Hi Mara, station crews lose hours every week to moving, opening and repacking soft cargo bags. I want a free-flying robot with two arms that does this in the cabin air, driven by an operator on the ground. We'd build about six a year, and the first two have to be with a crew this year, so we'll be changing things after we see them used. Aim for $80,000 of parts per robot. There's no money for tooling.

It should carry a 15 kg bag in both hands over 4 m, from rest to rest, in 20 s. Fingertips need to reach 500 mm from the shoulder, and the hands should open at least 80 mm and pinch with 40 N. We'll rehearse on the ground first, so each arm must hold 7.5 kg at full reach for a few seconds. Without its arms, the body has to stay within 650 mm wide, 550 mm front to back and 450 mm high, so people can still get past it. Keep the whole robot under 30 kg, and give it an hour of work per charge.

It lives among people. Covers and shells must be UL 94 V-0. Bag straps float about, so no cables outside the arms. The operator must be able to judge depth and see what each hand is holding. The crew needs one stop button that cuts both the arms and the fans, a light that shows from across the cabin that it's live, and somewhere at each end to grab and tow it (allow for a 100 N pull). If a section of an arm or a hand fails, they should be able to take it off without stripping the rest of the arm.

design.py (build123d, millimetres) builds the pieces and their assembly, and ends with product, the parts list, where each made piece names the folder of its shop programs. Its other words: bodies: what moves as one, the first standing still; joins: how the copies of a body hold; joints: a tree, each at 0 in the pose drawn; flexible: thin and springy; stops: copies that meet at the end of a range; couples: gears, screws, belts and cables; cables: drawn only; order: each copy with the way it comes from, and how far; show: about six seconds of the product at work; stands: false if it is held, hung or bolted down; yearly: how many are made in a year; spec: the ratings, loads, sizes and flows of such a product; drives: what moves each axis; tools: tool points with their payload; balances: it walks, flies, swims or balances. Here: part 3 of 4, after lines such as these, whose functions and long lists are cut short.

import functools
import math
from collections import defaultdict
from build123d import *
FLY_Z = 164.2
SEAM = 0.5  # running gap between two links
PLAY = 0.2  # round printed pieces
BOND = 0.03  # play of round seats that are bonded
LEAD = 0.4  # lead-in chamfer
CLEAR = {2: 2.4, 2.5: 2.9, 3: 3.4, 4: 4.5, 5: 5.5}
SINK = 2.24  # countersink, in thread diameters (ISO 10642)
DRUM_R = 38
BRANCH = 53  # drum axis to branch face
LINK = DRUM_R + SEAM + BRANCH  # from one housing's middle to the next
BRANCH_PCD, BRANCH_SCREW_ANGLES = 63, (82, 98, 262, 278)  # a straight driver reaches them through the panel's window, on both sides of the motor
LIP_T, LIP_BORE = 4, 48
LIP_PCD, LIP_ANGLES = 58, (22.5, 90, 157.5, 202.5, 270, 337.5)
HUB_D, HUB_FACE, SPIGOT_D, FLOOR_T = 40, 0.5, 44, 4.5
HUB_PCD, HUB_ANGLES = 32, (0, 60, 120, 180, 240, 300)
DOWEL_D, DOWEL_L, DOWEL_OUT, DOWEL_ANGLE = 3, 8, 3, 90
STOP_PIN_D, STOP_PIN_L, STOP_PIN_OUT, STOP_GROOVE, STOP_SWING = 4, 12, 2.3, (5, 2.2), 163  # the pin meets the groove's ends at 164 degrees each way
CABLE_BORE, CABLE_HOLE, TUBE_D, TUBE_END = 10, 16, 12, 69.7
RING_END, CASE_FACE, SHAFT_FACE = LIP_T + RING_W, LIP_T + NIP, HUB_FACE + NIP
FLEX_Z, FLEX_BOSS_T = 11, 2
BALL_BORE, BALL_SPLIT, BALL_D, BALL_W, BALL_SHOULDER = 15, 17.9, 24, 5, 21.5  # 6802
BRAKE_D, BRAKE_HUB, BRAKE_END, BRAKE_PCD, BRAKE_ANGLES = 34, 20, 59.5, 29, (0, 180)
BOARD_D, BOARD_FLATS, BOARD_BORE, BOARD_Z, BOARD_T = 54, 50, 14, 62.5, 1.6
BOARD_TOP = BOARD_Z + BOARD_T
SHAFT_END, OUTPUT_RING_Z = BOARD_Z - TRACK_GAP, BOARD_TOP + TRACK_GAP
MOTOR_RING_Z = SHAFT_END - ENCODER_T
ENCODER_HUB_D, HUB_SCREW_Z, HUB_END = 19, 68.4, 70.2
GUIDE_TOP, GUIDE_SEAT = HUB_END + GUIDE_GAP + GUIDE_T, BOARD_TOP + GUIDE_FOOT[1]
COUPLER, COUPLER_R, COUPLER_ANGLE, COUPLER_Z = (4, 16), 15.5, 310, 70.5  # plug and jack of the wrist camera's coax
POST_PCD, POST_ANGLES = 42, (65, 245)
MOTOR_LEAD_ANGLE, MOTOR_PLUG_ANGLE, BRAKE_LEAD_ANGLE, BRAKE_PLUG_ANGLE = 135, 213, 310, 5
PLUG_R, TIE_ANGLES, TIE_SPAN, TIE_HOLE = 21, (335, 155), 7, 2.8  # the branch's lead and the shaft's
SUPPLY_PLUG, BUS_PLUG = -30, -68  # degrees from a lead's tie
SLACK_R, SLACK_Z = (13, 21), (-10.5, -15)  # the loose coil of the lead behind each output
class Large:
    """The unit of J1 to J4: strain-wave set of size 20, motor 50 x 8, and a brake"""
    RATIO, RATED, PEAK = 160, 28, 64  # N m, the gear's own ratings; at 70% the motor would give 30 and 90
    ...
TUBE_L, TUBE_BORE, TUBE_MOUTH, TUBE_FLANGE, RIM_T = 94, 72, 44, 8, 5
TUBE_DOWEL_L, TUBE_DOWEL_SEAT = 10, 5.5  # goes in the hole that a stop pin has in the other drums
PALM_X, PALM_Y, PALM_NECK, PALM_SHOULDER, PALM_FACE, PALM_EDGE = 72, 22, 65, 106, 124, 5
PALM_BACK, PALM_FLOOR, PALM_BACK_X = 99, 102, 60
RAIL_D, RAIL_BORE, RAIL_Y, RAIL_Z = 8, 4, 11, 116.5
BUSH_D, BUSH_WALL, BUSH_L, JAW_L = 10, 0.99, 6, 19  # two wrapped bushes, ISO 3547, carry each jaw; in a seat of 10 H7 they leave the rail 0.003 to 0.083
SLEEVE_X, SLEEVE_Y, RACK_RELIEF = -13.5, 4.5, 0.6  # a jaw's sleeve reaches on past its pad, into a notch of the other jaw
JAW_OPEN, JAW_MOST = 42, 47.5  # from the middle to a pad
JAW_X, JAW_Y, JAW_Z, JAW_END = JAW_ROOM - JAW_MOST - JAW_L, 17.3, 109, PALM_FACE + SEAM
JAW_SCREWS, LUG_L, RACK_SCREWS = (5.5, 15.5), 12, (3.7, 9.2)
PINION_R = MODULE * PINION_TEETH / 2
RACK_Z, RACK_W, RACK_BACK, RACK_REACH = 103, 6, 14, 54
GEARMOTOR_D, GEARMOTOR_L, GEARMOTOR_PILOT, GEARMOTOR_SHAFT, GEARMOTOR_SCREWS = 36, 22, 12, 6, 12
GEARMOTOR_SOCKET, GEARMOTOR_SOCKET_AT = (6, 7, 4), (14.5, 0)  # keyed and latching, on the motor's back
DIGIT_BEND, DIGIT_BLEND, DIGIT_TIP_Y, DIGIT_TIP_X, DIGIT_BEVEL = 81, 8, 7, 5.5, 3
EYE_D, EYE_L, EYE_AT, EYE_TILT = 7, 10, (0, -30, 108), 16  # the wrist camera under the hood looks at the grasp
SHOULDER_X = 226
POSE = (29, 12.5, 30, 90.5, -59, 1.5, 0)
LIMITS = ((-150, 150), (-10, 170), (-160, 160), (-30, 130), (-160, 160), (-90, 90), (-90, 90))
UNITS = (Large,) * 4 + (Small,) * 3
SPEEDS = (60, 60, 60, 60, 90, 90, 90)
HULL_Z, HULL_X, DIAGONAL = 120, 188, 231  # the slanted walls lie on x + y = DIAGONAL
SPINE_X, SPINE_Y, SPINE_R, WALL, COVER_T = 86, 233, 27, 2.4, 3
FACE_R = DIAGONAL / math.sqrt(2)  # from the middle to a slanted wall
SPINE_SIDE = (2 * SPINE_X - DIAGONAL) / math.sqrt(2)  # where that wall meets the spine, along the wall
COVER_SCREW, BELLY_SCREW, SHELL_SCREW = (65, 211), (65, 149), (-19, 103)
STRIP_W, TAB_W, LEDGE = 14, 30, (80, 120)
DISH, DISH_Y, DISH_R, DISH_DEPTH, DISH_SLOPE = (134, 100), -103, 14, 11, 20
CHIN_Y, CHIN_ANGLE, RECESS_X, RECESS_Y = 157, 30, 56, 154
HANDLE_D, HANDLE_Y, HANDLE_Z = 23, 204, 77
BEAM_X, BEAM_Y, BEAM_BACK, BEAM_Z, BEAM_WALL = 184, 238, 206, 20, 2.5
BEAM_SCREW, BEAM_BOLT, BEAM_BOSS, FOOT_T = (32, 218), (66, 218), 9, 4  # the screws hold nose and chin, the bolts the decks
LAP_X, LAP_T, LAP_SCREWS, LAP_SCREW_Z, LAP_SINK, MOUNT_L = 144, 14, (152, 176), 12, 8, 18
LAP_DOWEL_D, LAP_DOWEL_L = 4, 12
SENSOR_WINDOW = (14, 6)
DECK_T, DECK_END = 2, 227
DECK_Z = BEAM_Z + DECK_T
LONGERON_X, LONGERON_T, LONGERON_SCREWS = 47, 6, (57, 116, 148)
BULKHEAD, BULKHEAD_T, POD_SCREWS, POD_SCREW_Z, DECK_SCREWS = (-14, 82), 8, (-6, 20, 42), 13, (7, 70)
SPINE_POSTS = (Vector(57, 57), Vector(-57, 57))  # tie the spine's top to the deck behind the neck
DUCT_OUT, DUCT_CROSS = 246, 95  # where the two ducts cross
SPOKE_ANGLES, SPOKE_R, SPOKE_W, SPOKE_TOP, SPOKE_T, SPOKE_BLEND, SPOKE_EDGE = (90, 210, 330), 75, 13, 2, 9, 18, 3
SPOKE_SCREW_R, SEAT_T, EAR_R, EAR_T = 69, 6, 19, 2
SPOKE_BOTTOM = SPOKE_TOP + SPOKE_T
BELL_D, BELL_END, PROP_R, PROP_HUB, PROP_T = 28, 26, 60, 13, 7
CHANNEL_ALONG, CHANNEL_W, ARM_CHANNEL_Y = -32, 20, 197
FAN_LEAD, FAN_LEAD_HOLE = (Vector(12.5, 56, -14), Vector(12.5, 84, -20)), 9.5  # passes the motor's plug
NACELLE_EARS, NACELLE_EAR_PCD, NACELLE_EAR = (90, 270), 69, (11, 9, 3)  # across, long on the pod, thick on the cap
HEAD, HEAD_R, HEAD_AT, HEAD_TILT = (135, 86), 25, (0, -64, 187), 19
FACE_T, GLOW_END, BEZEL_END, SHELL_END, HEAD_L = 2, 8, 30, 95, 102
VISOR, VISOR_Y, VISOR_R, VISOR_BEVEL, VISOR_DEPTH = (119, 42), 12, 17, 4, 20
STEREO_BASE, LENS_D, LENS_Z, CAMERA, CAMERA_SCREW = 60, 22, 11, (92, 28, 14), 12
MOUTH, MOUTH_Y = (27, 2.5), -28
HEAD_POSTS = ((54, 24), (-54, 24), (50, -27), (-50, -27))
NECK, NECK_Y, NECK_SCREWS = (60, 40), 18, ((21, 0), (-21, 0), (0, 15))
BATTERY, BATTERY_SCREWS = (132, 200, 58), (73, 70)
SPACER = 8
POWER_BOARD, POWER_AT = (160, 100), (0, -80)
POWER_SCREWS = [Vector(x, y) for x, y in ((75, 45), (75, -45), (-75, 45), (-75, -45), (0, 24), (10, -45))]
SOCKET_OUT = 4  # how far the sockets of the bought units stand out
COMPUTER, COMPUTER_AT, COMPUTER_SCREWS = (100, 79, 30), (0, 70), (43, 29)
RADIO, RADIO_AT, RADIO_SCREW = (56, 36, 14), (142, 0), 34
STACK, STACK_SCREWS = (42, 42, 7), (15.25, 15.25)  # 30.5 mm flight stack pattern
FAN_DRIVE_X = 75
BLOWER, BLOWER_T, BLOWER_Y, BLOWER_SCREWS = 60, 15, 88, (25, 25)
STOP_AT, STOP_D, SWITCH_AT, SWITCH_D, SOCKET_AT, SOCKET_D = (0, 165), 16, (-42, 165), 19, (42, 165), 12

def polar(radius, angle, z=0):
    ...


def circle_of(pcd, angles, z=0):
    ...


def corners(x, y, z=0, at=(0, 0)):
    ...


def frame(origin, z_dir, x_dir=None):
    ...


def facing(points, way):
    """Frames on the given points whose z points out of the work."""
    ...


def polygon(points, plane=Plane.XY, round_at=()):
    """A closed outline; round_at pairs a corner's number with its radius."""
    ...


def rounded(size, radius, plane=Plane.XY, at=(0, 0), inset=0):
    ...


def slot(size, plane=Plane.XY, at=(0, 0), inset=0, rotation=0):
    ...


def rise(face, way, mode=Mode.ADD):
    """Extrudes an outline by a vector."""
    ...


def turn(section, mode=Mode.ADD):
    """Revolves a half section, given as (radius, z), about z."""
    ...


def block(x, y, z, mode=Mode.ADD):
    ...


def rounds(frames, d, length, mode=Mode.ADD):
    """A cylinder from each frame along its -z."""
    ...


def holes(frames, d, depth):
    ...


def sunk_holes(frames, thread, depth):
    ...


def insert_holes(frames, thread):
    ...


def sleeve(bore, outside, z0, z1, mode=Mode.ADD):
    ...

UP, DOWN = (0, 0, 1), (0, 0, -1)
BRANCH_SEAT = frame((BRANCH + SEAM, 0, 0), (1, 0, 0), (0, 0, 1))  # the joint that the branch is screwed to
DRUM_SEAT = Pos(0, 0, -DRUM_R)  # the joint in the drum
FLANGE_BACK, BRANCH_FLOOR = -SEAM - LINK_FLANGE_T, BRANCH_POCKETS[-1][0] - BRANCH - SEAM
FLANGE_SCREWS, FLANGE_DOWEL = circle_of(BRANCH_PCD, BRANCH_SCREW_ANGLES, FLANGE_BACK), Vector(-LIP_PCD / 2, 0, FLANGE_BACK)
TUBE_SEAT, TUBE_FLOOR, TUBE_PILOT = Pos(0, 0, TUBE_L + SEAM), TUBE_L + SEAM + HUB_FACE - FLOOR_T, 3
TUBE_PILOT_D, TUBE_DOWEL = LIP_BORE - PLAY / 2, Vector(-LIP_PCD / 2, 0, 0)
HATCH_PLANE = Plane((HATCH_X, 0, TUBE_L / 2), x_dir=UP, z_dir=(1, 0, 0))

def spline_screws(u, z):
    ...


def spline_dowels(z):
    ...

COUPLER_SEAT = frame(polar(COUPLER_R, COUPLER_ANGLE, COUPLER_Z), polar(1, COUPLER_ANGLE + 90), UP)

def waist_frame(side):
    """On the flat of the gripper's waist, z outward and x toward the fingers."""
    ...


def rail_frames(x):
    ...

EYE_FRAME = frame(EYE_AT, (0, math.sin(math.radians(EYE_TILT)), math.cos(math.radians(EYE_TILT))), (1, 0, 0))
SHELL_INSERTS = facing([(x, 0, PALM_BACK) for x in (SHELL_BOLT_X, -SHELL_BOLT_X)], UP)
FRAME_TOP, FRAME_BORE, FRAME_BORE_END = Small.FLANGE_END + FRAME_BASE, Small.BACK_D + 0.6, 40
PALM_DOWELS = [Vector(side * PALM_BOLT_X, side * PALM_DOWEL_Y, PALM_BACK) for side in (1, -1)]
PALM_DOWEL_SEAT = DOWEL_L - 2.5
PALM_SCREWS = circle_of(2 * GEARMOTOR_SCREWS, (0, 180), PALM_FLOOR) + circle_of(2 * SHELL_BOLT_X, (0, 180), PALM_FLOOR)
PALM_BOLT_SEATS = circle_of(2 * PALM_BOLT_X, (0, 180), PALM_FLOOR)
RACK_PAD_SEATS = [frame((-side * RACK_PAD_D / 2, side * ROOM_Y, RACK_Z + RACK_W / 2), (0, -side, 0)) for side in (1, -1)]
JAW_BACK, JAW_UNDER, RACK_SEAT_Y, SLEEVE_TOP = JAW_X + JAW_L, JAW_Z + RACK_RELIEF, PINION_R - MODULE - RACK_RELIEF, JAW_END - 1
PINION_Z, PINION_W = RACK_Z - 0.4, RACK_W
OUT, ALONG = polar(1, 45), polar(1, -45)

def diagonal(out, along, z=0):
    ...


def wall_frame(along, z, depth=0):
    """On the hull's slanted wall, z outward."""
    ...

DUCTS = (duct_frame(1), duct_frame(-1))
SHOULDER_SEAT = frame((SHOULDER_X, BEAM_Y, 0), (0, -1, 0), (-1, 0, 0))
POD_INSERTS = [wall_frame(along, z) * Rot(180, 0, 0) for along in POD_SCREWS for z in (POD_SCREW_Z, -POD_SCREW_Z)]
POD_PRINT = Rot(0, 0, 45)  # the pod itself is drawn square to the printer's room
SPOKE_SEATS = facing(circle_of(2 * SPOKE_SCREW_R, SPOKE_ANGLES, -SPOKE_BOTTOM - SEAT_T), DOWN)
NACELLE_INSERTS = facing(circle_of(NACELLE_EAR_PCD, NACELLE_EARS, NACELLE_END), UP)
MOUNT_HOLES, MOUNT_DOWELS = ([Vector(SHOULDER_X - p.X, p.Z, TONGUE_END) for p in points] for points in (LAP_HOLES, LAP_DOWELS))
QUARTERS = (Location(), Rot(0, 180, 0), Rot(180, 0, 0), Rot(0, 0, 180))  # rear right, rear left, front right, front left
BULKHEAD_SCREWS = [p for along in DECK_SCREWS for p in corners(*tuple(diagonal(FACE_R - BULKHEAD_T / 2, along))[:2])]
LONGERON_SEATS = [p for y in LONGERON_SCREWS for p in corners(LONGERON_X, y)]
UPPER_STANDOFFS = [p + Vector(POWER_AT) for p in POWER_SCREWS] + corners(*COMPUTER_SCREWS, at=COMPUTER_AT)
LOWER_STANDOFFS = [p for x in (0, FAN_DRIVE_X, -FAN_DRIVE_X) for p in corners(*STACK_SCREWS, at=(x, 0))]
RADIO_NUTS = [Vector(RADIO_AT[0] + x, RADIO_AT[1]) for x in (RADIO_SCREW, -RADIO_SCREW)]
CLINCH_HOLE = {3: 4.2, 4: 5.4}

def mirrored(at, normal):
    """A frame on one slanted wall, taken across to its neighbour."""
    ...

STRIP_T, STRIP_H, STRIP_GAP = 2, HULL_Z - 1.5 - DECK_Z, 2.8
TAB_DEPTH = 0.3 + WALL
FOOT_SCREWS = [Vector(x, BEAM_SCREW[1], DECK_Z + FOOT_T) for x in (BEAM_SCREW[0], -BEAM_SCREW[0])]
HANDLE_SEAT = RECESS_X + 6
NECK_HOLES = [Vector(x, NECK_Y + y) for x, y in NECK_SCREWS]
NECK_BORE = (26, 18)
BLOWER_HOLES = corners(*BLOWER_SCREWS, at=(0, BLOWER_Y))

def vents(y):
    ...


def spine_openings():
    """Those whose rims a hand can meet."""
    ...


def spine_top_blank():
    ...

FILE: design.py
def make_spine_top():
    with BuildPart() as cover:
        rise(spine_top_blank(), (0, 0, COVER_T))
        top, openings = cover.faces().sort_by(Axis.Z)[-1], [Pos(0, 0, COVER_T) * opening for opening in spine_openings()]
        chamfer([*top.outer_wire().edges(), *(edge for edge in top.edges() if any(opening.is_inside(edge @ 0.5, 0.01) for opening in openings))], LEAD)
        sunk_holes(facing(corners(*COVER_SCREW, COVER_T), UP), 3, COVER_T)
        sunk_holes(facing([(p.X, p.Y, COVER_T) for p in SPINE_POSTS], UP), 4, COVER_T)
        holes(facing(BLOWER_HOLES, DOWN), 3, COVER_T)
    return cover.part


def belly_blank():
    with BuildSketch() as blank:
        RectangleRounded(2 * SPINE_X, 2 * (CHIN_Y - PLAY), 1)
        add(vents(115) + vents(-115), mode=Mode.SUBTRACT)
    return blank.face()


def make_belly_hatch():
    with BuildPart() as hatch:
        rise(belly_blank(), (0, 0, COVER_T))
        sunk_holes(facing(corners(*BELLY_SCREW, COVER_T), UP), 3, COVER_T)
    return hatch.part


def make_dish():
    """z counts from the spine's top."""
    def bowl(grow, top):
        steps = ((top, 1.5), (-0.3 * DISH_DEPTH, 4), (-0.65 * DISH_DEPTH, 9), (-0.92 * DISH_DEPTH, 16), (-DISH_DEPTH, DISH_SLOPE + 2))
        return [rounded((DISH[0] - 2 * inset + 2 * grow, DISH[1] - 2 * inset + 2 * grow), DISH_R - 1.5 + inset / 4 + grow, Plane.XY.offset(z - grow)) for z, inset in steps]

    with BuildPart() as dish:
        loft(bowl(2, 0))
        block((-SPINE_X, SPINE_X), (-SPINE_X, SPINE_X), (-COVER_T - 1, 0), Mode.SUBTRACT)
        rise(rounded(DISH, DISH_R, inset=PLAY), (0, 0, -COVER_T))
        rise(rounded(DISH, DISH_R, Plane.XY.offset(-COVER_T), inset=-7), (0, 0, -2))  # flange
        loft(bowl(0, 0), mode=Mode.SUBTRACT)
    return dish.part


# ---------------------------------------------------------------- head

HEAD_FRAME = frame(HEAD_AT, (0, -math.cos(math.radians(HEAD_TILT)), -math.sin(math.radians(HEAD_TILT))), (1, 0, 0))
NECK_FOOT = HEAD_FRAME.inverse() * Pos(0, 0, HULL_Z)
GLOW_WALL, LIP_INSET = 3, 4.1
POST_END = HEAD_L - 5
CAMERA_Z = VISOR_DEPTH + 2 + 6


def head_outline(z, inset=0):
    return rounded(HEAD, HEAD_R, Plane.XY.offset(-z), inset=inset)


def head_band(z0, z1, outer, inner):
    rise(Face(head_outline(z0, outer).outer_wire(), [head_outline(z0, inner).outer_wire()]), (0, 0, z0 - z1))


def visor(z, inset):
    return rounded(VISOR, VISOR_R, Plane.XY.offset(-z), (0, VISOR_Y), inset)

LENSES = [Vector(x, VISOR_Y, -LENS_Z) for x in (STEREO_BASE / 2, -STEREO_BASE / 2)]
CAMERA_SEATS = facing([(x, VISOR_Y, -CAMERA_Z) for x in (CAMERA_SCREW, -CAMERA_SCREW)], DOWN)
HEAD_POST_ENDS = facing([(x, y, -POST_END) for x, y in HEAD_POSTS], DOWN)


def make_head_face():
    with BuildPart() as face:
        rise(head_outline(0), (0, 0, -FACE_T))
        chamfer(face.edges().group_by(Axis.Z)[-1], 0.8)
        head_band(FACE_T, GLOW_END + 4, LIP_INSET, LIP_INSET + 1.6)
        rise(visor(0, -1.5), (0, 0, -VISOR_BEVEL))
        rise(visor(0, VISOR_BEVEL - 2), (0, 0, -VISOR_DEPTH - 2))
        rounds(HEAD_POST_ENDS, 8, POST_END - FACE_T)
        rounds(CAMERA_SEATS, 9, CAMERA_Z - VISOR_DEPTH)
        loft([visor(0, 0), visor(VISOR_BEVEL, VISOR_BEVEL), visor(VISOR_DEPTH, VISOR_BEVEL)], ruled=True, mode=Mode.SUBTRACT)
        holes(facing(LENSES, UP), LENS_D + 0.6, VISOR_DEPTH)
        rise(slot(MOUTH, at=(0, MOUTH_Y)), (0, 0, -FACE_T), Mode.SUBTRACT)
        holes(HEAD_POST_ENDS + CAMERA_SEATS, 4, 7)
        holes([frame((0, -HEAD[1] / 2, -5), (0, -1, 0))], 3.5, 8)  # lead of the light strip
    return face.part


def light_ring_blank():
    return Face(head_outline(0).outer_wire(), [head_outline(0, GLOW_WALL).outer_wire()])


def make_light_ring():
    with BuildPart() as ring:
        rise(light_ring_blank(), (0, 0, GLOW_END - FACE_T))
    return ring.part


def make_light_strip():
    with BuildPart() as strip:
        head_band(FACE_T + 0.5, GLOW_END - 0.5, GLOW_WALL + 0.15, LIP_INSET)
    return strip.part


def make_head_bezel():
    with BuildPart() as bezel:
        head_band(GLOW_END, BEZEL_END, 0, LIP_INSET - PLAY)
        head_band(BEZEL_END, BEZEL_END + 3, WALL + PLAY, LIP_INSET - PLAY)
    return bezel.part


def make_head_shell():
    with BuildPart() as shell:
        rise(head_outline(BEZEL_END), (0, 0, BEZEL_END - SHELL_END))
        up = Plane(NECK_FOOT).z_dir
        rise(NECK_FOOT * slot(NECK, at=(0, NECK_Y)), up * 62)
        rise(head_outline(BEZEL_END, WALL), (0, 0, BEZEL_END - SHELL_END), Mode.SUBTRACT)
        rise(NECK_FOOT * slot(NECK_BORE, at=(0, NECK_Y - 2)), up * 12, Mode.SUBTRACT)
        rise(NECK_FOOT * slot(NECK, Plane.XY.offset(10), (0, NECK_Y), WALL), up * 54, Mode.SUBTRACT)
        insert_holes([NECK_FOOT * at for at in facing(NECK_HOLES, DOWN)], 3)
    return shell.part


def make_head_back():
    with BuildPart() as back:
        rise(head_outline(SHELL_END), (0, 0, SHELL_END - HEAD_L))
        fillet(back.edges().group_by(Axis.Z)[0], 2)
        rise(head_outline(SHELL_END, LIP_INSET), (0, 0, SHELL_END + WALL - HEAD_L), Mode.SUBTRACT)
        head_band(SHELL_END - 3, SHELL_END, WALL + PLAY, LIP_INSET)
        rounds(facing([(x, y, -POST_END) for x, y in HEAD_POSTS], UP), 9, HEAD_L - POST_END - 1)
        sunk_holes(facing([(x, y, -HEAD_L) for x, y in HEAD_POSTS], DOWN), 3, HEAD_L - POST_END)
    return back.part


def make_stereo_camera():
    with BuildPart() as camera:
        rise(rounded(CAMERA[:2], 6, Plane.XY.offset(-CAMERA_Z), (0, VISOR_Y)), (0, 0, -CAMERA[2]))
        rounds(facing(LENSES, UP), LENS_D, CAMERA_Z - LENS_Z)
        chamfer(camera.edges().group_by(Axis.Z)[-1], 2)
        holes(facing(LENSES, UP), 15, 3)
        holes([seat * Pos(0, 0, CAMERA[2]) for seat in CAMERA_SEATS], CLEAR[3], CAMERA[2])
    return camera.part


def make_lens():
    with BuildPart() as lens:
        with BuildSketch(Plane.XZ):
            with BuildLine():
                Polyline((7.5, -1.5), (7.5, -3), (0, -3), (0, 1))
                TangentArc((0, 1), (7.5, -1.5), tangent=(1, 0))
            make_face()
        revolve(axis=Axis.Z)
    return lens.part


# ---------------------------------------------------------------- standard parts and bought units

HEADS = {2: (3.8, 1.5), 2.5: (4.5, 2), 3: (5.5, 2.5), 4: (7, 3), 5: (8.5, 4)}  # ISO 4762: head, key


def hexagon(across_flats, z):
    return polygon([tuple(polar(across_flats / math.sqrt(3), 60 * k))[:2] for k in range(6)], Plane.XY.offset(z))


def make_cap_screw(d, length):
    head, key = HEADS[d]
    with BuildPart() as screw:
        turn([(0, -length), (0.38 * d, -length), (d / 2, 0.12 * d - length), (d / 2, 0), (head / 2, 0), (head / 2, 0.9 * d), (head / 2 - 0.08 * d, d), (0, d)])
        rise(hexagon(key, d), (0, 0, -0.55 * d), Mode.SUBTRACT)
    return screw.part


def make_sunk_screw(d, length):
    head = SINK * d / 2
    with BuildPart() as screw:
        turn([(0, -length), (0.4 * d, -length), (d / 2, 0.1 * d - length), (d / 2, d / 2 - head), (head, 0), (0, 0)])
        rise(hexagon(2 * d / 3, 0), (0, 0, -0.44 * d), Mode.SUBTRACT)
    return screw.part


def make_set_screw(d, length):
    with BuildPart() as screw:
        turn([(0, -length), (d / 4, -length), (d / 2, d / 4 - length), (d / 2, 0), (0, 0)])
        rise(hexagon(0.45 * d, 0), (0, 0, -0.4 * d), Mode.SUBTRACT)
    return screw.part


def make_pin(d, z0, z1):
    """A dowel or a guide rail."""
    with BuildPart() as pin:
        rounds([Pos(0, 0, z1)], d, z1 - z0)
        chamfer(pin.edges().filter_by(GeomType.CIRCLE), 0.3)
    return pin.part


def make_spacer(d, across_flats, length, stud):
    """Tapped at the top; at the bottom a stud, or a second thread."""
    with BuildPart() as spacer:
        rise(hexagon(across_flats, 0), (0, 0, length))
        holes([Pos(0, 0, length)], d, spacer_thread(length))
        if stud:
            rounds([Location()], d, stud)
        else:
            holes([frame((0, 0, 0), DOWN)], d, spacer_thread(length))
    return spacer.part


def spacer_thread(length):
    return min(length - 2, 11)


def make_nut(d, across_flats, height):
    with BuildPart() as nut:
        rise(hexagon(across_flats, 0), (0, 0, height))
        holes([Pos(0, 0, height)], d, height)
    return nut.part


def make_lock_nut():
    with BuildPart() as nut:
        add(make_nut(5, 8, 4.7))
        turn([(2.5, 4.7), (3.75, 4.7), (3.2, 6.2), (2.5, 6.2)])
    return nut.part


def make_clinch_nut(d, body):
    with BuildPart() as nut:
        turn([(d / 2, -0.9), (CLINCH_HOLE[d] / 2, -0.9), (CLINCH_HOLE[d] / 2, 0), (body / 2, 0), (body / 2, d / 2), (d / 2, d / 2)])
    return nut.part


def sockets(points, way, size=(7.6, 4.4)):
    """Keyed, latching sockets on a bought unit, with their plugs in."""
    with Locations(*[frame(point, way, Vector(UP).cross(Vector(way))) for point in points]):
        Box(*size, SOCKET_OUT, align=(Align.CENTER, Align.CENTER, Align.MIN))


BATTERY_FOOT, BATTERY_PORT = 9, (26, 30)
STACK_PORTS, STACK_PORT_H = ((4, -4), (0,)), 4  # on each end and on each side
COMPUTER_PORTS, COMPUTER_PORT_H = ((-34, -24, -16, 2, 12, 22, 32), (-20, 18)), 7


def make_battery():
    with BuildPart() as battery:
        rise(rounded(BATTERY[:2], 8, Plane.XY.offset(5)), (0, 0, BATTERY[2]))
        for lug in corners(*BATTERY_SCREWS):
            rise(rounded((18, 16), 4, at=(lug.X - math.copysign(3, lug.X), lug.Y)), (0, 0, BATTERY_FOOT))
        holes(facing(corners(*BATTERY_SCREWS), DOWN), CLEAR[4], BATTERY_FOOT)
        sockets([(-BATTERY_PORT[0], BATTERY[1] / 2, BATTERY_PORT[1])], (0, 1, 0), (16, 8))
        sockets([(BATTERY_PORT[0], -BATTERY[1] / 2, BATTERY_PORT[1])], (0, -1, 0), (12, 8))
    return battery.part


def make_module(size, screws, ports, port_height, finned=False):
    with BuildPart() as module:
        rise(rounded(size[:2], 3), (0, 0, BOARD_T))
        block((4 - screws[0], screws[0] - 4), (-size[1] / 2 + 1, size[1] / 2 - 1), (BOARD_T, size[2]))
        if finned:
            with Locations(Pos(0, 0, size[2])), GridLocations(6, 1, 12, 1):
                Box(4, size[1], size[2], mode=Mode.SUBTRACT)
        for side in (1, -1):
            sockets([(x, side * (size[1] / 2 - 1), port_height) for x in ports[0]], (0, side, 0))
            sockets([(side * (screws[0] - 4), y, port_height) for y in ports[1]], (side, 0, 0))
        holes(facing(corners(*screws), DOWN), 3.2, BOARD_T)
    return module.part


def make_power_board():
    with BuildPart() as board:
        rise(rounded(POWER_BOARD, 3), (0, 0, BOARD_T))
        holes(facing(POWER_SCREWS, DOWN), 3.2, BOARD_T)
    return board.part


def make_radio():
    with BuildPart() as radio:
        rise(rounded(RADIO[:2], 3), (0, 0, RADIO[2]))
        rise(slot((2 * RADIO_SCREW + 9, 9)), (0, 0, 3))
        holes(facing([(x, 0, 0) for x in (RADIO_SCREW, -RADIO_SCREW)], DOWN), CLEAR[3], 3)
    return radio.part


BLOWER_FLANGE = 5


def make_cooling_fan():
    with BuildPart() as fan:
        rise(rounded((BLOWER, BLOWER), 4), (0, 0, -BLOWER_T))
        sleeve(26, BLOWER - 3, -BLOWER_T, 0, Mode.SUBTRACT)
        with PolarLocations(BLOWER / 3 + 1, 7):
            Box(18, 1.2, 11, rotation=(0, 0, 0), align=(Align.CENTER, Align.CENTER, Align.MAX))
        holes(facing(corners(*BLOWER_SCREWS), UP), CLEAR[3], BLOWER_T)
        holes(facing(corners(*BLOWER_SCREWS, -BLOWER_T), DOWN), 6.4, BLOWER_T - BLOWER_FLANGE)
    return fan.part


BARREL = 11  # threaded length of the panel parts


def make_panel_part(d, head, height, depth):
    """A button, switch or socket with a threaded barrel, on the panel's face at z = 0."""
    with BuildPart() as part:
        turn([(0, -depth), (d / 2 - 1, -depth), (d / 2 - 1, -BARREL), (d / 2, -BARREL), (d / 2, 0), (d / 2 + 2, 0), (d / 2 + 2, height / 2), (head / 2, height / 2),
              (head / 2, 0.8 * height), (0.4 * head, height), (0, height)])
    return part.part


def make_range_sensor():
    with BuildPart() as sensor:
        rise(rounded((24, 16), 2), (0, 0, -4))
        rise(rounded(SENSOR_WINDOW, 2.2, inset=PLAY), (0, 0, BEAM_WALL - 1))
    return sensor.part


# ---------------------------------------------------------------- where the copies go, and in which order

places, bodies = defaultdict(list), defaultdict(list)
joins, joints, couples, drives, stops, tools, cables, order = ([] for _ in range(8))
HOVER = Pos(0, 0, FLY_Z)


def numbers(vector):
    return [round(value, 5) for value in vector]


def point(at, local=(0, 0, 0)):
    return numbers((HOVER * at * Pos(local)).position)


def heading(at, local=UP):
    return numbers(((at * Pos(local)).position - at.position).normalized())


def put(piece, at, body="hull"):
    places[piece].append(HOVER * at)
    bodies[body].append(f"{piece}-{len(places[piece])}")
    return bodies[body][-1]


def step(copies, at=None, way=UP, travel=30):
    copies = [copies] if isinstance(copies, str) else copies
    return {"put": copies} if at is None else {"put": copies, "from": heading(at, way), "travel": travel}


def group(name, steps):
    """Steps that build a group aside."""
    return {"group": name, "steps": steps}


def fasten(piece, at, seats, body="hull", travel=25):
    """Screws or nuts that go in side by side, each along its seat's z; threads in metal get a medium threadlocker."""
    return step([put(piece, at * seat, body) for seat in seats], at * seats[0], UP, travel)


def fit(piece, at, host, join, way=UP, travel=30, body="hull"):
    copy = put(piece, at, body)
    joins.append([copy, host, join])
    return step(copy, at, way, travel)


def inserts(piece, at, seats, host, join="press"):
    return [fit(piece, at * seat, host, join, travel=10) for seat in seats]


def hinge(name, on, moves, at, axis, span=None):
    joints.append({"name": name, "type": "hinge", "on": on, "moves": moves, "at": point(at), "axis": axis, **({"range": span} if span else {})})


X, Y, Z = Vector(1, 0, 0), Vector(0, 1, 0), Vector(0, 0, 1)


def route(body, at, *stations):
    return [[body, point(at, where), heading(at, way)] for where, way in stations]


def round_the(radius, angle, z, climb=0):
    """A station on a circle about z, heading anticlockwise."""
    return polar(radius, angle, z), polar(1, angle + 90, climb)


def backward(stations):
    return [[body, where, [-v for v in way]] for body, where, way in reversed(stations)]


def cable(d, *routes, finish="black rubber"):
    cables.append({"d": d, "finish": finish, "through": [station for stations in routes for station in stations]})


def sized(u, piece):
    return f"Large {piece.lower()}" if u is Large else piece


# A joint unit. Its motor is fixed to one link, its output shaft to the other. The lip seal and the V-ring shut the gear's grease
# in; the faces between gear housing, circular spline and bearing plate get a liquid gasket. The stop pin clocks the unit in its link and runs
# in the next link's groove; the output's zero is taught against it. At J2 to J6 the encoder hub, board, brake, motor and gear come out through
# the cap's opening; at J1 hub, board and brake lie under the nacelle's cap; J7's unit lies open once the palm and the gripper's shell are off.
# Every link, and the hand, comes off by itself: four screws behind a panel, and the plugs under a cap. The cap screws that pass a joint's
# torque are of class 12.9.

def joint_unit(name, number, unit, output, fixed, turning):
    rotor, u = f"{name} rotor", UNITS[number]
    gear = f"{u.RATIO}:1"
    case, shaft = put(sized(u, "Gear housing"), unit, fixed), put(sized(u, "Output shaft"), output, turning)
    outer, inner = put("Output bearing outer ring", unit, fixed), put("Output bearing inner ring", output, turning)
    flexspline, wave = put(f"Flexspline {gear}", output, turning), put(f"Wave generator {gear}", unit, rotor)
    housing, plate, stator = (put(sized(u, piece), unit, fixed) for piece in ("Motor housing", "Bearing plate", "Motor stator"))
    spindle, magnets = (put(sized(u, piece), unit, rotor) for piece in ("Rotor shaft", "Motor rotor"))
    front, rear = ([put("Rotor bearing outer ring", unit * Pos(0, 0, z), fixed), put("Rotor bearing inner ring", unit * Pos(0, 0, z), rotor)] for z in (u.FRONT_BALL_Z, u.REAR_BALL_Z))
    joins.extend([a, b, "press"] for a, b in ((outer, case), (inner, shaft), (stator, housing), (magnets, spindle), (wave, spindle),
                                              (front[0], plate), (front[1], spindle), (rear[1], spindle)))
    joins.extend([copy, spindle, "glue"] for copy in (wave, magnets))  # retaining compound in the press fit
    joins.append([front[0], plate, "glue"])  # retaining compound here too: this bearing holds the rotor both ways against the gear's thrust, also when warm
    motor = [step(housing), step(put("Wave washer", unit * Pos(0, 0, u.REAR_BALL_Z + BALL_W), fixed), unit, DOWN), step(rear, unit, DOWN), step(stator, unit, DOWN),
             group(f"{name} shaft", [step(spindle), step(magnets, unit, DOWN)]), step(f"@{name} shaft", unit, DOWN, 45),
             group(f"{name} plate", [step(plate), step(front, unit, UP)]), step(f"@{name} plate", unit, DOWN),
             step(put("Shaft spacer", unit * Pos(0, 0, u.SPLINE_END), rotor), unit, DOWN), step(wave, unit, DOWN)]
    steps = [step(case), step([outer, inner], unit, DOWN), step(shaft, unit, UP),
             fit("Stop pin", unit * Pos(LIP_PCD / 2, 0, -STOP_PIN_OUT), case, "press", DOWN, 15, fixed),
             fit("Dowel", output * Pos(polar(HUB_PCD / 2, DOWEL_ANGLE, SHAFT_FACE - DOWEL_OUT)), shaft, "press", DOWN, 10, turning),
             step(flexspline, unit, UP, 60), fasten("Screw M3x8", output, facing(circle_of(u.FLEX_PCD, u.FLEX_ANGLES, FLEX_Z + FLEX_BOSS_T), UP), turning),
             fit("V-ring", output * Pos(0, 0, u.SPLINE_Z), shaft, "press", UP, 60, turning)]
    if u is Large:
        steps += [fit("Spline dowel", unit * Pos(p), case, "press", UP, 15, fixed) for p in spline_dowels(u.SPLINE_Z - u.DOWEL_SEAT)]
    steps += [step(put(f"Circular spline {gear}", unit, fixed), unit, UP, 55), group(f"{name} motor", motor), step(f"@{name} motor", unit, UP, 55)]
    lift = step(put("Joint board", unit * Pos(0, 0, BOARD_Z), fixed), unit, UP, 40)
    if number < 6:
        steps.append(fasten("Screw M3x16", unit, facing(spline_screws(u, u.FLANGE_END), UP), fixed, 45))
    else:  # in the gripper the same screws hold the hand's frame, and the board goes in between its legs
        legs = put("Hand frame", unit, fixed)
        steps += [step(legs, unit, UP, 50), fasten("Screw M3x20", unit, facing(spline_screws(u, FRAME_TOP), UP), fixed, 75),
                  *(fit("Dowel", unit * Pos(p) * Pos(0, 0, -PALM_DOWEL_SEAT), legs, "press", UP, 10, fixed) for p in PALM_DOWELS)]
        lift = {"put": lift["put"], "path": [numbers(Vector(heading(unit, way)) * length) for way, length in ((Z, 16), (Y, 60))]}
    steps.append(step(put("Shaft spacer", unit * Pos(0, 0, u.REAR_BALL_Z + BALL_W), rotor), unit, UP))
    if u is Large:
        brake, hub = put("Brake", unit, fixed), put("Brake hub", unit, rotor)
        steps += [step([brake, hub], unit, UP), fasten("Screw M2x8", unit, facing(circle_of(BRAKE_PCD, BRAKE_ANGLES, BRAKE_END - 2), UP), fixed)]
        cable(1.4, route(fixed, unit, (polar(BRAKE_D / 2, BRAKE_LEAD_ANGLE, 56), polar(1, BRAKE_LEAD_ANGLE + 30)), round_the(20.5, BRAKE_LEAD_ANGLE + 22, 57.5, 0.3),
                         round_the(20, BRAKE_PLUG_ANGLE - 10, BOARD_Z - 1.7)), finish="red plastic")
    cable(2.4, route(fixed, unit, (polar(18.4, MOTOR_LEAD_ANGLE, u.STATOR_END), polar(0.3, MOTOR_LEAD_ANGLE, 1)), round_the(PLUG_R, MOTOR_LEAD_ANGLE + 10, 55.5, 1.2),
                     round_the(PLUG_R, MOTOR_PLUG_ANGLE - 11, BOARD_Z - 1.3)))
    across = output * Rot(0, 0, 90)  # the hub's screw lies between the legs of the hand's frame
    nut, carrier, guide = put("Rotor nut", unit, rotor), put("Encoder hub", across, turning), put("Cable guide", unit, fixed)
    steps += [group(f"{name} nut", [step(nut), fit("Encoder ring", unit * Pos(0, 0, MOTOR_RING_Z), nut, "glue", body=rotor)]), step(f"@{name} nut", unit, UP, 20),
              fit("Cable liner", output, shaft, "press", DOWN, 75, turning),
              fasten("Board post" if u is Large else "Short board post", unit, facing(circle_of(POST_PCD, POST_ANGLES, u.MOTOR_END), UP), fixed), lift,
              group(f"{name} encoder", [step(carrier), fit("Encoder ring", output * Pos(0, 0, OUTPUT_RING_Z), carrier, "glue", DOWN, body=turning)]), step(f"@{name} encoder", unit, UP, 40),
              fasten("Set screw M2x3", across, [frame(((TUBE_D - BOND) / 2 + 3, 0, HUB_SCREW_Z), X)], turning, 6),
              step(guide, unit, UP, 40), fasten("Screw M2.5x12", unit, facing(circle_of(POST_PCD, POST_ANGLES, GUIDE_SEAT), UP), fixed),
              fit("Coax coupler", unit * COUPLER_SEAT, guide, "glue", X, 8, fixed)]  # its jack is staked in the cradle with silicone
    for angle in TIE_ANGLES:
        tie = put("Cable tie", unit * Rot(0, 0, angle) * Pos(PLUG_R, 0, BOARD_Z), fixed)
        joins.append([tie, lift["put"][0], "tie"])
        steps.append({"put": [tie], "in_place": "tied"})
    couples.append({"follows": rotor, "drive": name, "ratio": -u.RATIO if number < 2 else u.RATIO, "between": [wave, flexspline], "unit": True})
    drives.append({"joint": name, "by": [stator, magnets], "rated": u.RATED, "peak": u.PEAK, "speed": SPEEDS[number], "brake": u is Large})
    return [group(f"{name} unit", steps), step(f"@{name} unit", unit, UP, 80), fasten("Sunk screw M3x10", unit, facing(circle_of(LIP_PCD, LIP_ANGLES), DOWN), fixed)]


def sealed(unit, host, body):
    return fit("Output seal", unit, host, "press", DOWN, 10, body)


def link_screws(output, body):
    return fasten("Screw M3x10", output, facing(circle_of(HUB_PCD, HUB_ANGLES, HUB_FACE - FLOOR_T), DOWN), body, 90)


def flanged(output, body):
    flange = put("Link flange", output, body)
    return [step(flange, output, DOWN), link_screws(output, body), fit("Dowel", output * Pos(FLANGE_DOWEL) * Pos(0, 0, -DOWEL_OUT), flange, "press", DOWN, 10, body)]


def covers(at, housing, body):
    return [fit("Joint cap", at, housing, "snap", UP, 20, body), fit("Joint panel", at, housing, "snap", -X, 45, body)]


# An arm's lead: loose, fine-stranded FEP wires, which wind round each other where a jacketed cable would be wrung. Two of 0.5 mm2
# carry the supply, a twisted pair the bus; their two-way plugs pass the liner. Each end is tied to its board, and a coil of a turn and a quarter
# behind each output takes up the joint's swing. The wrist camera's coax runs beside them, in lengths from one joint's coupler to the next.
WIRES = ((1.6, (0.85, 0), "red plastic"), (1.6, (-0.85, 0), "black plastic"), (1.8, (0, 1.5), "blue plastic"))  # across, place in the bundle, colour
COAX_D, COAX_PLACE = 1.2, (-1.6, 1.3)
ABREAST = dict(zip([place for _, place, _ in WIRES] + [COAX_PLACE], (-0.75, -2.45, 1.05, 2.6)))  # over the guide they lie side by side
WIRE_Z, GUIDE_WIRE_Z, GUIDE_BEND, GUIDE_WAY = BOARD_TOP + 0.85, GUIDE_TOP + 1, 5.5, Rot(0, 0, 205)


def lane(stations, place, at):
    """One wire's stations: its place in the bundle is carried along from the first station, where the frame's z is up."""
    moved, up, last = [], Vector(heading(at)), Vector(stations[0][2])
    up = (up - last * up.dot(last)).normalized()
    for body, where, way in stations:
        way = Vector(way)
        up, last = up - (last + way) * (way.dot(up) / (1 + last.dot(way))), way
        moved.append([body, numbers(Vector(where) + way.cross(up) * place[0] + up * place[1]), numbers(way)])
    return moved


def from_plugs(unit, body, tie, place, onward):
    """A wire from its plug on a joint board, through the tie and on."""
    at = unit * Rot(0, 0, tie)
    if place[1]:
        start = route(body, at, round_the(PLUG_R, BUS_PLUG + 9, BOARD_TOP + 2.6), round_the(PLUG_R, SUPPLY_PLUG + 6, BOARD_TOP + 3.2))
    else:
        start = route(body, at, round_the(PLUG_R + place[0], SUPPLY_PLUG + 12, WIRE_Z))
    return start + lane(route(body, at, round_the(PLUG_R, 0, WIRE_Z)) + onward, place, unit)


def down_the_guide(unit, body, place):
    """Over the guide, from the side away from its slit, and down the liner."""
    s, z = ABREAST[place], GUIDE_WIRE_Z
    bend = [(Vector(GUIDE_BEND, s, z - GUIDE_BEND) + way * GUIDE_BEND, way.cross(Y)) for way in (Z, (Z - X).normalized(), -X)]
    return route(body, unit * GUIDE_WAY, *bend, ((0, s, 45), -Z))


def into_shaft(unit, body, place):
    s, z = ABREAST[place], GUIDE_WIRE_Z
    climb = route(body, unit * GUIDE_WAY, ((17 + 0.3 * s, 0.6 * s - 5, z - 3 + 0.2 * s), (-0.35, 0.75, 0.55)), ((GUIDE_BEND + 3, s, z), -X))
    return from_plugs(unit, body, TIE_ANGLES[1], place, []) + climb + down_the_guide(unit, body, place)


def over_the_rim(unit, body):
    """From a board down beside the motor."""
    return route(body, unit, ((25.5, 2, 69), (0.4, 0.9, 0)), ((28.5, 11, 62), (0.05, 0.5, -0.85)))


def slack_coil(output, body):
    """Out of the liner into the link on a joint's output, and round its screws."""
    (r0, r1), (z0, z1) = SLACK_R, SLACK_Z
    coil = [round_the(r0 + (r1 - r0) * k / 10, 180 + 45 * k, z0 + (z1 - z0) * k / 10) for k in range(11)]
    return route(body, output, ((0, 0, -3), -Z), ((1, 8, z0 - 1.5), (-0.4, 1, -0.35)), ((-8, 12, z0 - 2.5), (-0.9, -0.3, 0.15)), *coil)


def from_coupler(unit, body, end=1):
    """The jack's end points to the branch; the plug's end is -1."""
    return route(body, unit * COUPLER_SEAT, ((0, 0, end * COUPLER[1] / 2), Z * end))


def coax_into_shaft(unit, body):
    climb = route(body, unit * GUIDE_WAY, ((12, 14.5, GUIDE_WIRE_Z - 1), (0.7, -0.95, 0.25)), ((13, 8, GUIDE_WIRE_Z), (-0.35, -1, 0)))
    return from_coupler(unit, body, -1) + climb + down_the_guide(unit, body, COAX_PLACE)


def spiral(body, at, first, last):
    """Anticlockwise about z, from one (radius, angle, z) to another."""
    count = math.ceil((last[1] - first[1]) / 45)
    return route(body, at, *[round_the(*(a + (b - a) * k / count for a, b in zip(first, last))) for k in range(count + 1)])


GRIP_TORQUE = 1.6


def gripper(side, at, unit, hand):
    """Palm, motor, jaws and rails come off the frame as one, by four screws between the rails. The motor's lead has a loose turn, so that
    its plug comes out of the shell with it."""
    pinion = f"{side} grip"
    shell, palm, case = put("Gripper shell", at, hand), put("Palm", at, hand), put("Gripper motor", unit, hand)
    shaft, gear = put("Gripper motor shaft", at * Rot(0, 0, 90), pinion), put("Pinion", at * Rot(0, 0, 90), pinion)
    joins.append([gear, shaft, "glue"])  # the key drives, retaining compound locates
    per_degree = PINION_R * math.pi / 180
    hinge(pinion, hand, pinion, at * Pos(0, 0, PINION_Z), heading(at), [(JAW_OPEN - JAW_MOST) / per_degree, JAW_OPEN / per_degree])
    drives.append({"joint": pinion, "by": [case, shaft], "rated": GRIP_TORQUE, "peak": 2.2, "speed": 360, "brake": False})
    tools.append({"on": palm, "at": point(at, (0, 0, JAW_END + DIGIT_BEND)), "payload_kg": 7.5})
    dressed = [step(shell), *(fit("Insert M3", at * seat, shell, "press", travel=30, body=hand) for seat in SHELL_INSERTS),
               *(fit("Wrist pad", at * waist_frame(k), shell, "glue", travel=10, body=hand) for k in (1, -1)), fit("Wrist camera", at * EYE_FRAME, shell, "glue", travel=12, body=hand)]
    driven = [step(palm), *(fit("Rack pad", at * seat, palm, "press", travel=5, body=hand) for seat in RACK_PAD_SEATS), step([case, shaft], at, DOWN),
              fasten("Sunk screw M3x8", at, facing(PALM_SCREWS[:2], UP), hand), step(gear, at)]
    pads = []
    for turn_by, label in ((0, "jaw A"), (180, "jaw B")):
        jaw, seat = f"{side} {label}", at * Rot(0, 0, turn_by) * Pos(JAW_OPEN, 0, 0)
        root = seat * Pos(0, 0, JAW_END)
        slide, finger, rack = put("Jaw block", seat, jaw), put("Finger", root, jaw), put("Rack", seat, jaw)
        built = [step(slide), *(fit("Linear bush", seat * frame((x, RAIL_Y, RAIL_Z), X), slide, "press", travel=40, body=jaw) for x in (SLEEVE_X, JAW_BACK - BUSH_L)),
                 step(finger, at), fasten("Sunk screw M3x20", seat, facing([(x, 0, JAW_UNDER) for x in JAW_SCREWS], DOWN), jaw), step(rack, at, DOWN),
                 fasten("Sunk screw M2x6", seat, facing([(x, JAW_Y, RACK_Z + RACK_W / 2) for x in RACK_SCREWS], Y), jaw),
                 fit("Finger guard", root, finger, "glue", X, body=jaw), fit("Finger pad", root * Plane.YZ.location, finger, "glue", DOWN, body=jaw)]
        pads.append(bodies[jaw][-1])
        driven += [group(jaw, built), step(f"@{jaw}", at)]
        joints.append({"name": jaw, "type": "slide", "on": hand, "moves": jaw, "at": point(seat, (JAW_X, RAIL_Y, RAIL_Z)), "axis": heading(seat, -X), "range": [JAW_OPEN - JAW_MOST, JAW_OPEN]})
        couples.append({"follows": jaw, "drive": pinion, "ratio": per_degree, "between": [rack, gear]})
        stops.append({"joint": jaw, "at": JAW_OPEN - JAW_MOST, "between": [slide, palm]})
    stops.append({"joint": f"{side} jaw A", "at": JAW_OPEN, "between": pads})
    driven.append(fasten("Jaw rail", at, rail_frames(0), hand, 2 * PALM_X))
    (x, y), back = GEARMOTOR_SOCKET_AT, PALM_BACK - GEARMOTOR_L
    loop = route(hand, unit, round_the(22, 15, 70.5, 0.5)) + spiral(hand, unit, (22, 55, back - 2.5), (22, 280, back - 2.5))
    loop += route(hand, unit, ((13.5, -13, back - 2.8), (0.45, 0.9, 0)), ((x, y - GEARMOTOR_SOCKET[1] / 2, back - 2.8), Y))
    for d, place, colour in WIRES:
        cable(d, from_plugs(unit, hand, TIE_ANGLES[0], place, loop), finish=colour)
    # The camera's coax lies loose round the motor, so that the shell can be drawn off far enough to part it at the coupler
    eye = 270 if Vector(heading(unit, Y)).dot(Vector(heading(at, Y))) > 0 else 450
    cable(COAX_D, from_coupler(unit, hand), route(hand, unit, round_the(19.2, 5, 73, 0.6)), spiral(hand, unit, (19.5, 45, back + 2), (23, eye - 45, back + 4)),
          route(hand, at, ((-3.5, -24.5, back + 5), (1, -0.35, 0.45))), route(hand, at * EYE_FRAME, ((0, 4, -19), (0, -1, 1.2)), ((0, 0, -EYE_L), Z)))
    return [group(f"{side} shell", dressed), step(f"@{side} shell", at, UP, 105), group(f"{side} palm", driven), step(f"@{side} palm", at, UP, 50),
            fasten("Sunk screw M4x12", at, facing(PALM_BOLT_SEATS, UP), hand), fasten("Sunk screw M3x8", at, facing(PALM_SCREWS[2:], UP), hand)]

def arm(side, sign, quarter):
    """Returns the first joint's frame and the steps that put it into its mount, and those that build the rest of the arm."""
    def swing(vector, about, angle):
        return vector.rotate(Axis((0, 0, 0), about), angle)

    a2, hang = swing(-X, Y, POSE[0]), swing(-Z, Y, POSE[0])
    a3 = swing(hang, a2, POSE[1])
    a4 = swing(a2, -a3, POSE[2])
    a5 = swing(a3, a4, POSE[3])
    a6 = swing(a4, -a5, POSE[4])
    a7 = swing(a5, a6, POSE[5])
    wide = swing(a6, -a7, POSE[6])
    a2, a3, a4, a5, a6, a7, wide = (Vector(-sign * v.X, v.Y, v.Z) for v in (a2, a3, a4, a5, a6, a7, wide))
    axes = [v * -sign for v in (Y, a2, -a3, a4, -a5, a6, -a7)]

    first = frame((sign * SHOULDER_X, -BEAM_Y - SEAM - BRANCH, 0), -a2, Y)
    second = frame(first.position + a2 * LINK, -a3, -a2)
    tube = frame(second.position + a3 * DRUM_R, a3, a2)
    elbow = frame(tube.position + a3 * (TUBE_L + SEAM + DRUM_R), a3, a4)
    fourth = frame(elbow.position + a4 * LINK, a4, a5)
    fifth = frame(fourth.position + a5 * LINK, a5, a6)
    sixth = frame(fifth.position + a6 * LINK, a6, a7)
    hand = frame(sixth.position + a7 * (BRANCH + SEAM), a7, wide * sign)

    links = ["hull"] + [f"{side} {link}" for link in ("shoulder", "upper arm", "elbow", "forearm", "wrist", "cuff", "hand")]
    names = [f"{side} J{k + 1}" for k in range(7)]
    units = [quarter * SHOULDER_SEAT] + [at * DRUM_SEAT for at in (first, elbow, fourth, fifth, sixth)] + [hand * Rot(0, 0, 90 - 90 * sign)]
    outputs = [first * BRANCH_SEAT, second * BRANCH_SEAT, tube * TUBE_SEAT] + [at * BRANCH_SEAT for at in (elbow, fourth, fifth, sixth)]
    fixed, turning = links[:2] + links[3:], links[1:3] + links[2:7]
    for k, name in enumerate(names):
        hinge(name, links[k], links[k + 1], units[k], numbers(axes[k]), [limit - POSE[k] for limit in LIMITS[k]])
    for k, name in enumerate(names):
        hinge(f"{name} rotor", fixed[k], f"{name} rotor", units[k], numbers(axes[k]))
    unit = [joint_unit(names[k], k, units[k], outputs[k], fixed[k], turning[k]) for k in range(7)]

    def housing(at, k, inside, seal=True):
        """Fills a housing's drum, screws its branch to the flange on joint k, and closes it."""
        body, label = turning[k], f"link on {names[k]}"
        copy = put("Joint housing", at, body)
        return [*flanged(outputs[k], body), group(label, [step(copy), *inside, *([sealed(at * DRUM_SEAT, copy, body)] if seal else [])]), step(f"@{label}", at, -X),
                fasten("Screw M3x8", outputs[k], facing(circle_of(BRANCH_PCD, BRANCH_SCREW_ANGLES, BRANCH_FLOOR), DOWN), body, 90), *covers(at, copy, body)]

    ring = put("Wrist ring", units[6], links[7])
    forearm = [step(ring), *unit[6], sealed(units[6], ring, links[7]), *gripper(side, hand, units[6], links[7]),
               *housing(sixth, 6, unit[5]), *housing(fifth, 5, unit[4]), *housing(fourth, 4, unit[3]), *housing(elbow, 3, unit[2])]
    upper = put("Upper arm", tube, links[2])
    forearm += [step(upper, tube, DOWN), link_screws(outputs[2], links[2]), fit("Arm hatch", tube * HATCH_PLANE.location, upper, "snap", body=links[2]),
                fit("Arm dowel", tube * Pos(TUBE_DOWEL) * Pos(0, 0, TUBE_DOWEL_SEAT - TUBE_DOWEL_L), upper, "press", DOWN, 10, links[2])]
    hung = [group(f"{side} forearm", forearm), step(f"@{side} forearm", tube, UP, 20), fasten("Screw M3x10", second * DRUM_SEAT, facing(circle_of(LIP_PCD, LIP_ANGLES, LIP_T), UP), links[2], 80)]

    coils = [slack_coil(outputs[k], turning[k]) for k in range(7)]
    through_tube = coils[1] + route(links[2], second, ((20, 12, 18), -X), ((0, 0, 0), -Z), ((0, 0, -2 * DRUM_R + 20), -Z)) + route(links[2], outputs[2], ((18, -10, -32), (0.2, -0.6, 0.8))) + backward(coils[2])
    hosts = {0: 1, 3: 2, 4: 3, 5: 4, 6: 5}  # the board that each shaft's lead goes to
    branches = {k: over_the_rim(units[host], fixed[host]) + backward(coils[k]) for k, host in hosts.items()}
    for d, place, colour in WIRES:
        for k, host in hosts.items():
            cable(d, into_shaft(units[k], fixed[k], place), backward(from_plugs(units[host], fixed[host], TIE_ANGLES[0], place, branches[k])), finish=colour)
        cable(d, into_shaft(units[1], fixed[1], place), lane(through_tube, place, second), backward(into_shaft(units[2], fixed[2], place)), finish=colour)
    for k, host in hosts.items():
        cable(COAX_D, coax_into_shaft(units[k], fixed[k]), backward(from_coupler(units[host], fixed[host]) + lane(branches[k], COAX_PLACE, units[host])))
    cable(COAX_D, coax_into_shaft(units[1], fixed[1]), lane(through_tube, COAX_PLACE, second), backward(coax_into_shaft(units[2], fixed[2])))
    return units[0], unit[0], housing(first, 0, unit[1]) + housing(second, 1, hung, False)


LOWER_DECK, UPPER_DECK = Pos(0, 0, -DECK_Z), Pos(0, 0, BEAM_Z)
STACK_Z, POWER_Z = SPACER - BEAM_Z, DECK_Z + SPACER
STACK_PORT_X, STACK_PORT_Y, STACK_PORT_Z = STACK_SCREWS[0] - 4 + SOCKET_OUT, STACK[1] / 2 - 1 + SOCKET_OUT, STACK_Z + STACK_PORT_H


def pod(label, quarter, front):
    shell = put("Front pod" if front else "Rear pod", quarter * POD_PRINT)
    steps = [step(shell), fit("Front pod corner" if front else "Rear pod corner", quarter, shell, "glue", OUT), fit("Pod fairing", quarter, shell, "glue", -ALONG),
             *inserts("Insert M4", quarter, POD_INSERTS, shell), *inserts("Insert M3", quarter * SHOULDER_SEAT, NACELLE_INSERTS * front, shell)]
    sign = math.copysign(1, (quarter * Pos(X)).position.X)
    end = math.copysign(1, (quarter * Pos(Y)).position.Y)
    for up, mouth in zip((1, -1), DUCTS):
        at = quarter * mouth
        high = math.copysign(1, at.position.Z)
        name = f"{label} {'upper' if high > 0 else 'lower'} fan"
        stator, rotor = put("Fan motor", at), put("Fan motor bell", at, name)
        built = [step(put("Fan spokes", at)), step([stator, rotor], at, DOWN), fasten("Screw M3x8", at, facing(circle_of(2 * EAR_R, SPOKE_ANGLES, -SPOKE_BOTTOM - EAR_T), DOWN)),
                 step(put("Right-hand propeller" if up > 0 else "Left-hand propeller", at, name), at, DOWN),
                 fasten("Propeller nut", at, [frame((0, 0, -BELL_END - PROP_T), DOWN)], name)]
        steps += [group(name, built), step(f"@{name}", at, UP, 70), fasten("Screw M3x12", at, SPOKE_SEATS, travel=50)]
        hinge(name, "hull", name, at * Pos(0, 0, -BELL_END), heading(at))
        drives.append({"joint": name, "by": [stator, rotor], "rated": 0.02, "peak": 0.06, "speed": 54000, "brake": False})  # 9,000 rpm: 0.01 N m, 0.75 N
        start, stop = FAN_LEAD
        channel, port = diagonal(0, CHANNEL_ALONG - 2, 4.5 * up), FAN_DRIVE_X + STACK_PORTS[0][0] * up
        cable(2.4, route("hull", at, ((SPOKE_W / 2, 9.5, -SPOKE_BOTTOM - 2.4), Y), ((SPOKE_W / 2, 36, -SPOKE_BOTTOM - 1.8), Y), (start, stop - start), (start + (stop - start) * 0.75, stop - start)),
              route("hull", quarter, (channel + OUT * (DUCT_OUT - 30), -OUT), (channel + OUT * (FACE_R - 12), -OUT), ((port, 60, 4.5 * up), -Y)),
              route("hull", Location(), ((sign * port, end * STACK_PORT_Y, STACK_PORT_Z), Y * -end)))
    bulkhead = quarter * wall_frame(0, 0) * Rot(180, 0, 0)
    steps += [step(put("Bulkhead", bulkhead), bulkhead), fasten("Screw M4x16", quarter, [seat * Pos(0, 0, BULKHEAD_T) for seat in POD_INSERTS])]
    return [group(f"{label} pod", steps), step(f"@{label} pod", Location(), UP, 150)]


def beam(label, at, bar, more=()):
    steps = [step(bar), fit("Range sensor", at * frame((0, BEAM_Y - BEAM_WALL, 0), Y, X), bar, "glue", DOWN, 35), *more]
    return [group(label, steps), step(f"@{label}", at, Y, 90)]


def standoffs(at, deck, points):
    return [fit("Standoff", at * Pos(p), deck, "press", DOWN, 15) for p in points]


def frame_screws(face):
    """Through a deck into longerons and beams; face has its z outward."""
    return [fasten("Screw M3x8", face, facing(LONGERON_SEATS, UP)), fasten("Screw M4x12", face, facing(corners(*BEAM_BOLT), UP))]


def board(piece, deck, centre, screws):
    """A board on standoffs."""
    at = deck * Pos(*centre, DECK_T)
    return [step(put(piece, at * Pos(0, 0, SPACER)), at), fasten("Screw M3x8", at, facing([p + Z * (SPACER + BOARD_T) for p in screws], UP))]


def spine_end_steps(piece, label, at):
    copy = put(piece, at)
    x, y = COVER_SCREW if piece == "Nose" else BELLY_SCREW
    tab = wall_frame(*SHELL_SCREW, TAB_DEPTH)
    strip = wall_frame(SPINE_SIDE + (STRIP_W + STRIP_GAP) / 2, DECK_Z + STRIP_H / 2, TAB_DEPTH)
    steps = [step(copy), *inserts("Insert M3", at, facing([(k * x, y, HULL_Z - COVER_T) for k in (1, -1)], UP) + [tab, mirrored(tab, X)], copy),
             *(fit("Edge strip", at * seat, copy, "glue", travel=10) for seat in (strip, mirrored(strip, X)))]
    steps = [group(label, steps), step(f"@{label}", at, UP, 110), fasten("Screw M4x16", at, facing(FOOT_SCREWS, UP), travel=100)]
    if piece == "Chin":
        steps += [step(put("Handle", at * frame((0, HANDLE_Y, HANDLE_Z), X)), at, Y, 35),
                  *(fasten("Screw M4x16", at, [frame((k * HANDLE_SEAT, HANDLE_Y, HANDLE_Z), X * k)], travel=45) for k in (1, -1))]
    return steps


def head():
    at = HEAD_FRAME
    face = put("Head face", at)
    camera = [put("Stereo camera", at), *(put("Lens", at * Pos(p)) for p in LENSES)]
    shell = put("Head shell", at)
    return [step(face), *inserts("Insert M3", at, HEAD_POST_ENDS + CAMERA_SEATS, face), step(camera, at, DOWN, 90),
            fasten("Screw M3x20", at, [seat * Pos(0, 0, CAMERA[2]) for seat in CAMERA_SEATS]), fit("Light strip", at, face, "glue", DOWN, 100),
            step(put("Light ring", at * Pos(0, 0, -GLOW_END)), at, DOWN, 100), step(put("Head bezel", at), at, DOWN, 100),
            group("head shell", [step(shell), *inserts("Insert M3", Pos(0, 0, HULL_Z), facing(NECK_HOLES, DOWN), shell)]), step("@head shell", at, DOWN, 75),
            step(put("Head back", at), at, DOWN), fasten("Sunk screw M3x10", at, facing([(x, y, -HEAD_L) for x, y in HEAD_POSTS], DOWN))]


PANEL_PARTS = (("Stop button", STOP_AT, "Panel nut M16"), ("Main switch", SWITCH_AT, "Panel nut M19"), ("Charge socket", SOCKET_AT, "Panel nut M12"))
PANEL_DEPTH = 26


def spine_top():
    at, top = Pos(0, 0, HULL_Z - COVER_T), Pos(0, 0, HULL_Z)
    cover = put("Spine top", at)
    steps = [step(cover), fit("Dish", top * Pos(0, DISH_Y, 0), cover, "glue", DOWN), group("head", head()), step("@head", at), fasten("Screw M3x8", at, facing(NECK_HOLES, DOWN)),
             step(put("Cooling fan", at * Pos(0, BLOWER_Y, 0)), at, DOWN), fasten("Screw M3x8", at * Pos(0, 0, -BLOWER_FLANGE), facing(BLOWER_HOLES, DOWN))]
    for piece, where, nut in PANEL_PARTS:
        steps += [step(put(piece, top * Pos(where)), at), fasten(nut, at, [frame((*where, 0), DOWN)], travel=30)]
    return [group("spine top", steps), step("@spine top", at, UP, 40), fasten("Sunk screw M3x8", top, facing(corners(*COVER_SCREW), UP)),
            fasten("Sunk screw M4x12", top, facing(SPINE_POSTS, UP))]


bodies["hull"] = []
lower_deck = put("Lower deck", LOWER_DECK)
order += [step(lower_deck), *(fit("Clinch nut M4", LOWER_DECK * Pos(p), lower_deck, "press", travel=10) for p in corners(*BATTERY_SCREWS, DECK_T)),
          *standoffs(LOWER_DECK, lower_deck, LOWER_STANDOFFS)]
for piece, x in (("Flight controller", 0), ("Fan drive", FAN_DRIVE_X), ("Fan drive", -FAN_DRIVE_X)):
    order += board(piece, LOWER_DECK, (x, 0), corners(*STACK_SCREWS))
for label, quarter in zip(("rear left", "rear right", "front left", "front right"), QUARTERS):
    order += pod(label, quarter, label.startswith("front"))
order.append(fasten("Screw M4x10", LOWER_DECK, facing(BULKHEAD_SCREWS, DOWN)))
shoulders, arms, first_units = [], [], {}
rear_beam, front_beam = put("Crossbeam", QUARTERS[0]), put("Crossbeam", QUARTERS[3])
for side, sign, quarter in (("left", 1, QUARTERS[2]), ("right", -1, QUARTERS[3])):
    seat = quarter * SHOULDER_SEAT
    first_units[side], first_joint, rest = arm(side, sign, quarter)
    mount = put("Shoulder mount", seat)
    shoulders += [*(fit("Lap dowel", seat * Pos(p.X, p.Y, LAP_T - LAP_DOWEL_L / 2), front_beam, "press", travel=15) for p in MOUNT_DOWELS), step(mount, seat),
                  fasten("Screw M5x20", seat, facing([p - Z * LAP_SINK for p in MOUNT_HOLES], UP), travel=30), *first_joint, sealed(seat, mount, "hull")]
    way_out = [numbers(Vector(heading(seat)) * 30), numbers(Vector(heading(quarter, ALONG)) * 110)]
    arms += [*rest, {"put": [put("Nacelle cap", seat)], "path": way_out}, fasten("Screw M3x8", seat, [at * Pos(0, 0, NACELLE_EAR[2]) for at in NACELLE_INSERTS])]
order += beam("rear beam", QUARTERS[0], rear_beam) + beam("front beam", QUARTERS[3], front_beam, shoulders)
order += [step([put("Longeron", frame((x - LONGERON_T / 2, 0, 0), X, Y)) for x in (LONGERON_X, -LONGERON_X)], Location(), UP, 45), *frame_screws(LOWER_DECK * Rot(180, 0, 0))]
upper_deck, deck_top = put("Upper deck", UPPER_DECK), UPPER_DECK * Pos(0, 0, DECK_T)
order += [group("upper deck", [step(upper_deck), *standoffs(UPPER_DECK, upper_deck, UPPER_STANDOFFS),
                               *(fit("Clinch nut M3", UPPER_DECK * seat, upper_deck, "press", travel=10) for seat in facing(RADIO_NUTS, DOWN)),
                               fasten("Spine post", deck_top, facing(SPINE_POSTS, UP)), fasten("Screw M4x10", UPPER_DECK, facing(SPINE_POSTS, DOWN))]),
          step("@upper deck", UPPER_DECK, UP, 110), fasten("Screw M4x10", deck_top, facing(BULKHEAD_SCREWS, UP)), *frame_screws(deck_top)]
order += board("Power board", UPPER_DECK, POWER_AT, POWER_SCREWS) + board("Computer", UPPER_DECK, COMPUTER_AT, corners(*COMPUTER_SCREWS))
radio, battery = Pos(*RADIO_AT, DECK_Z), LOWER_DECK * Rot(180, 0, 0)
order += [step(put("Radio", radio), radio), fasten("Screw M3x8", radio, facing([(x, 0, 3) for x in (RADIO_SCREW, -RADIO_SCREW)], UP))]
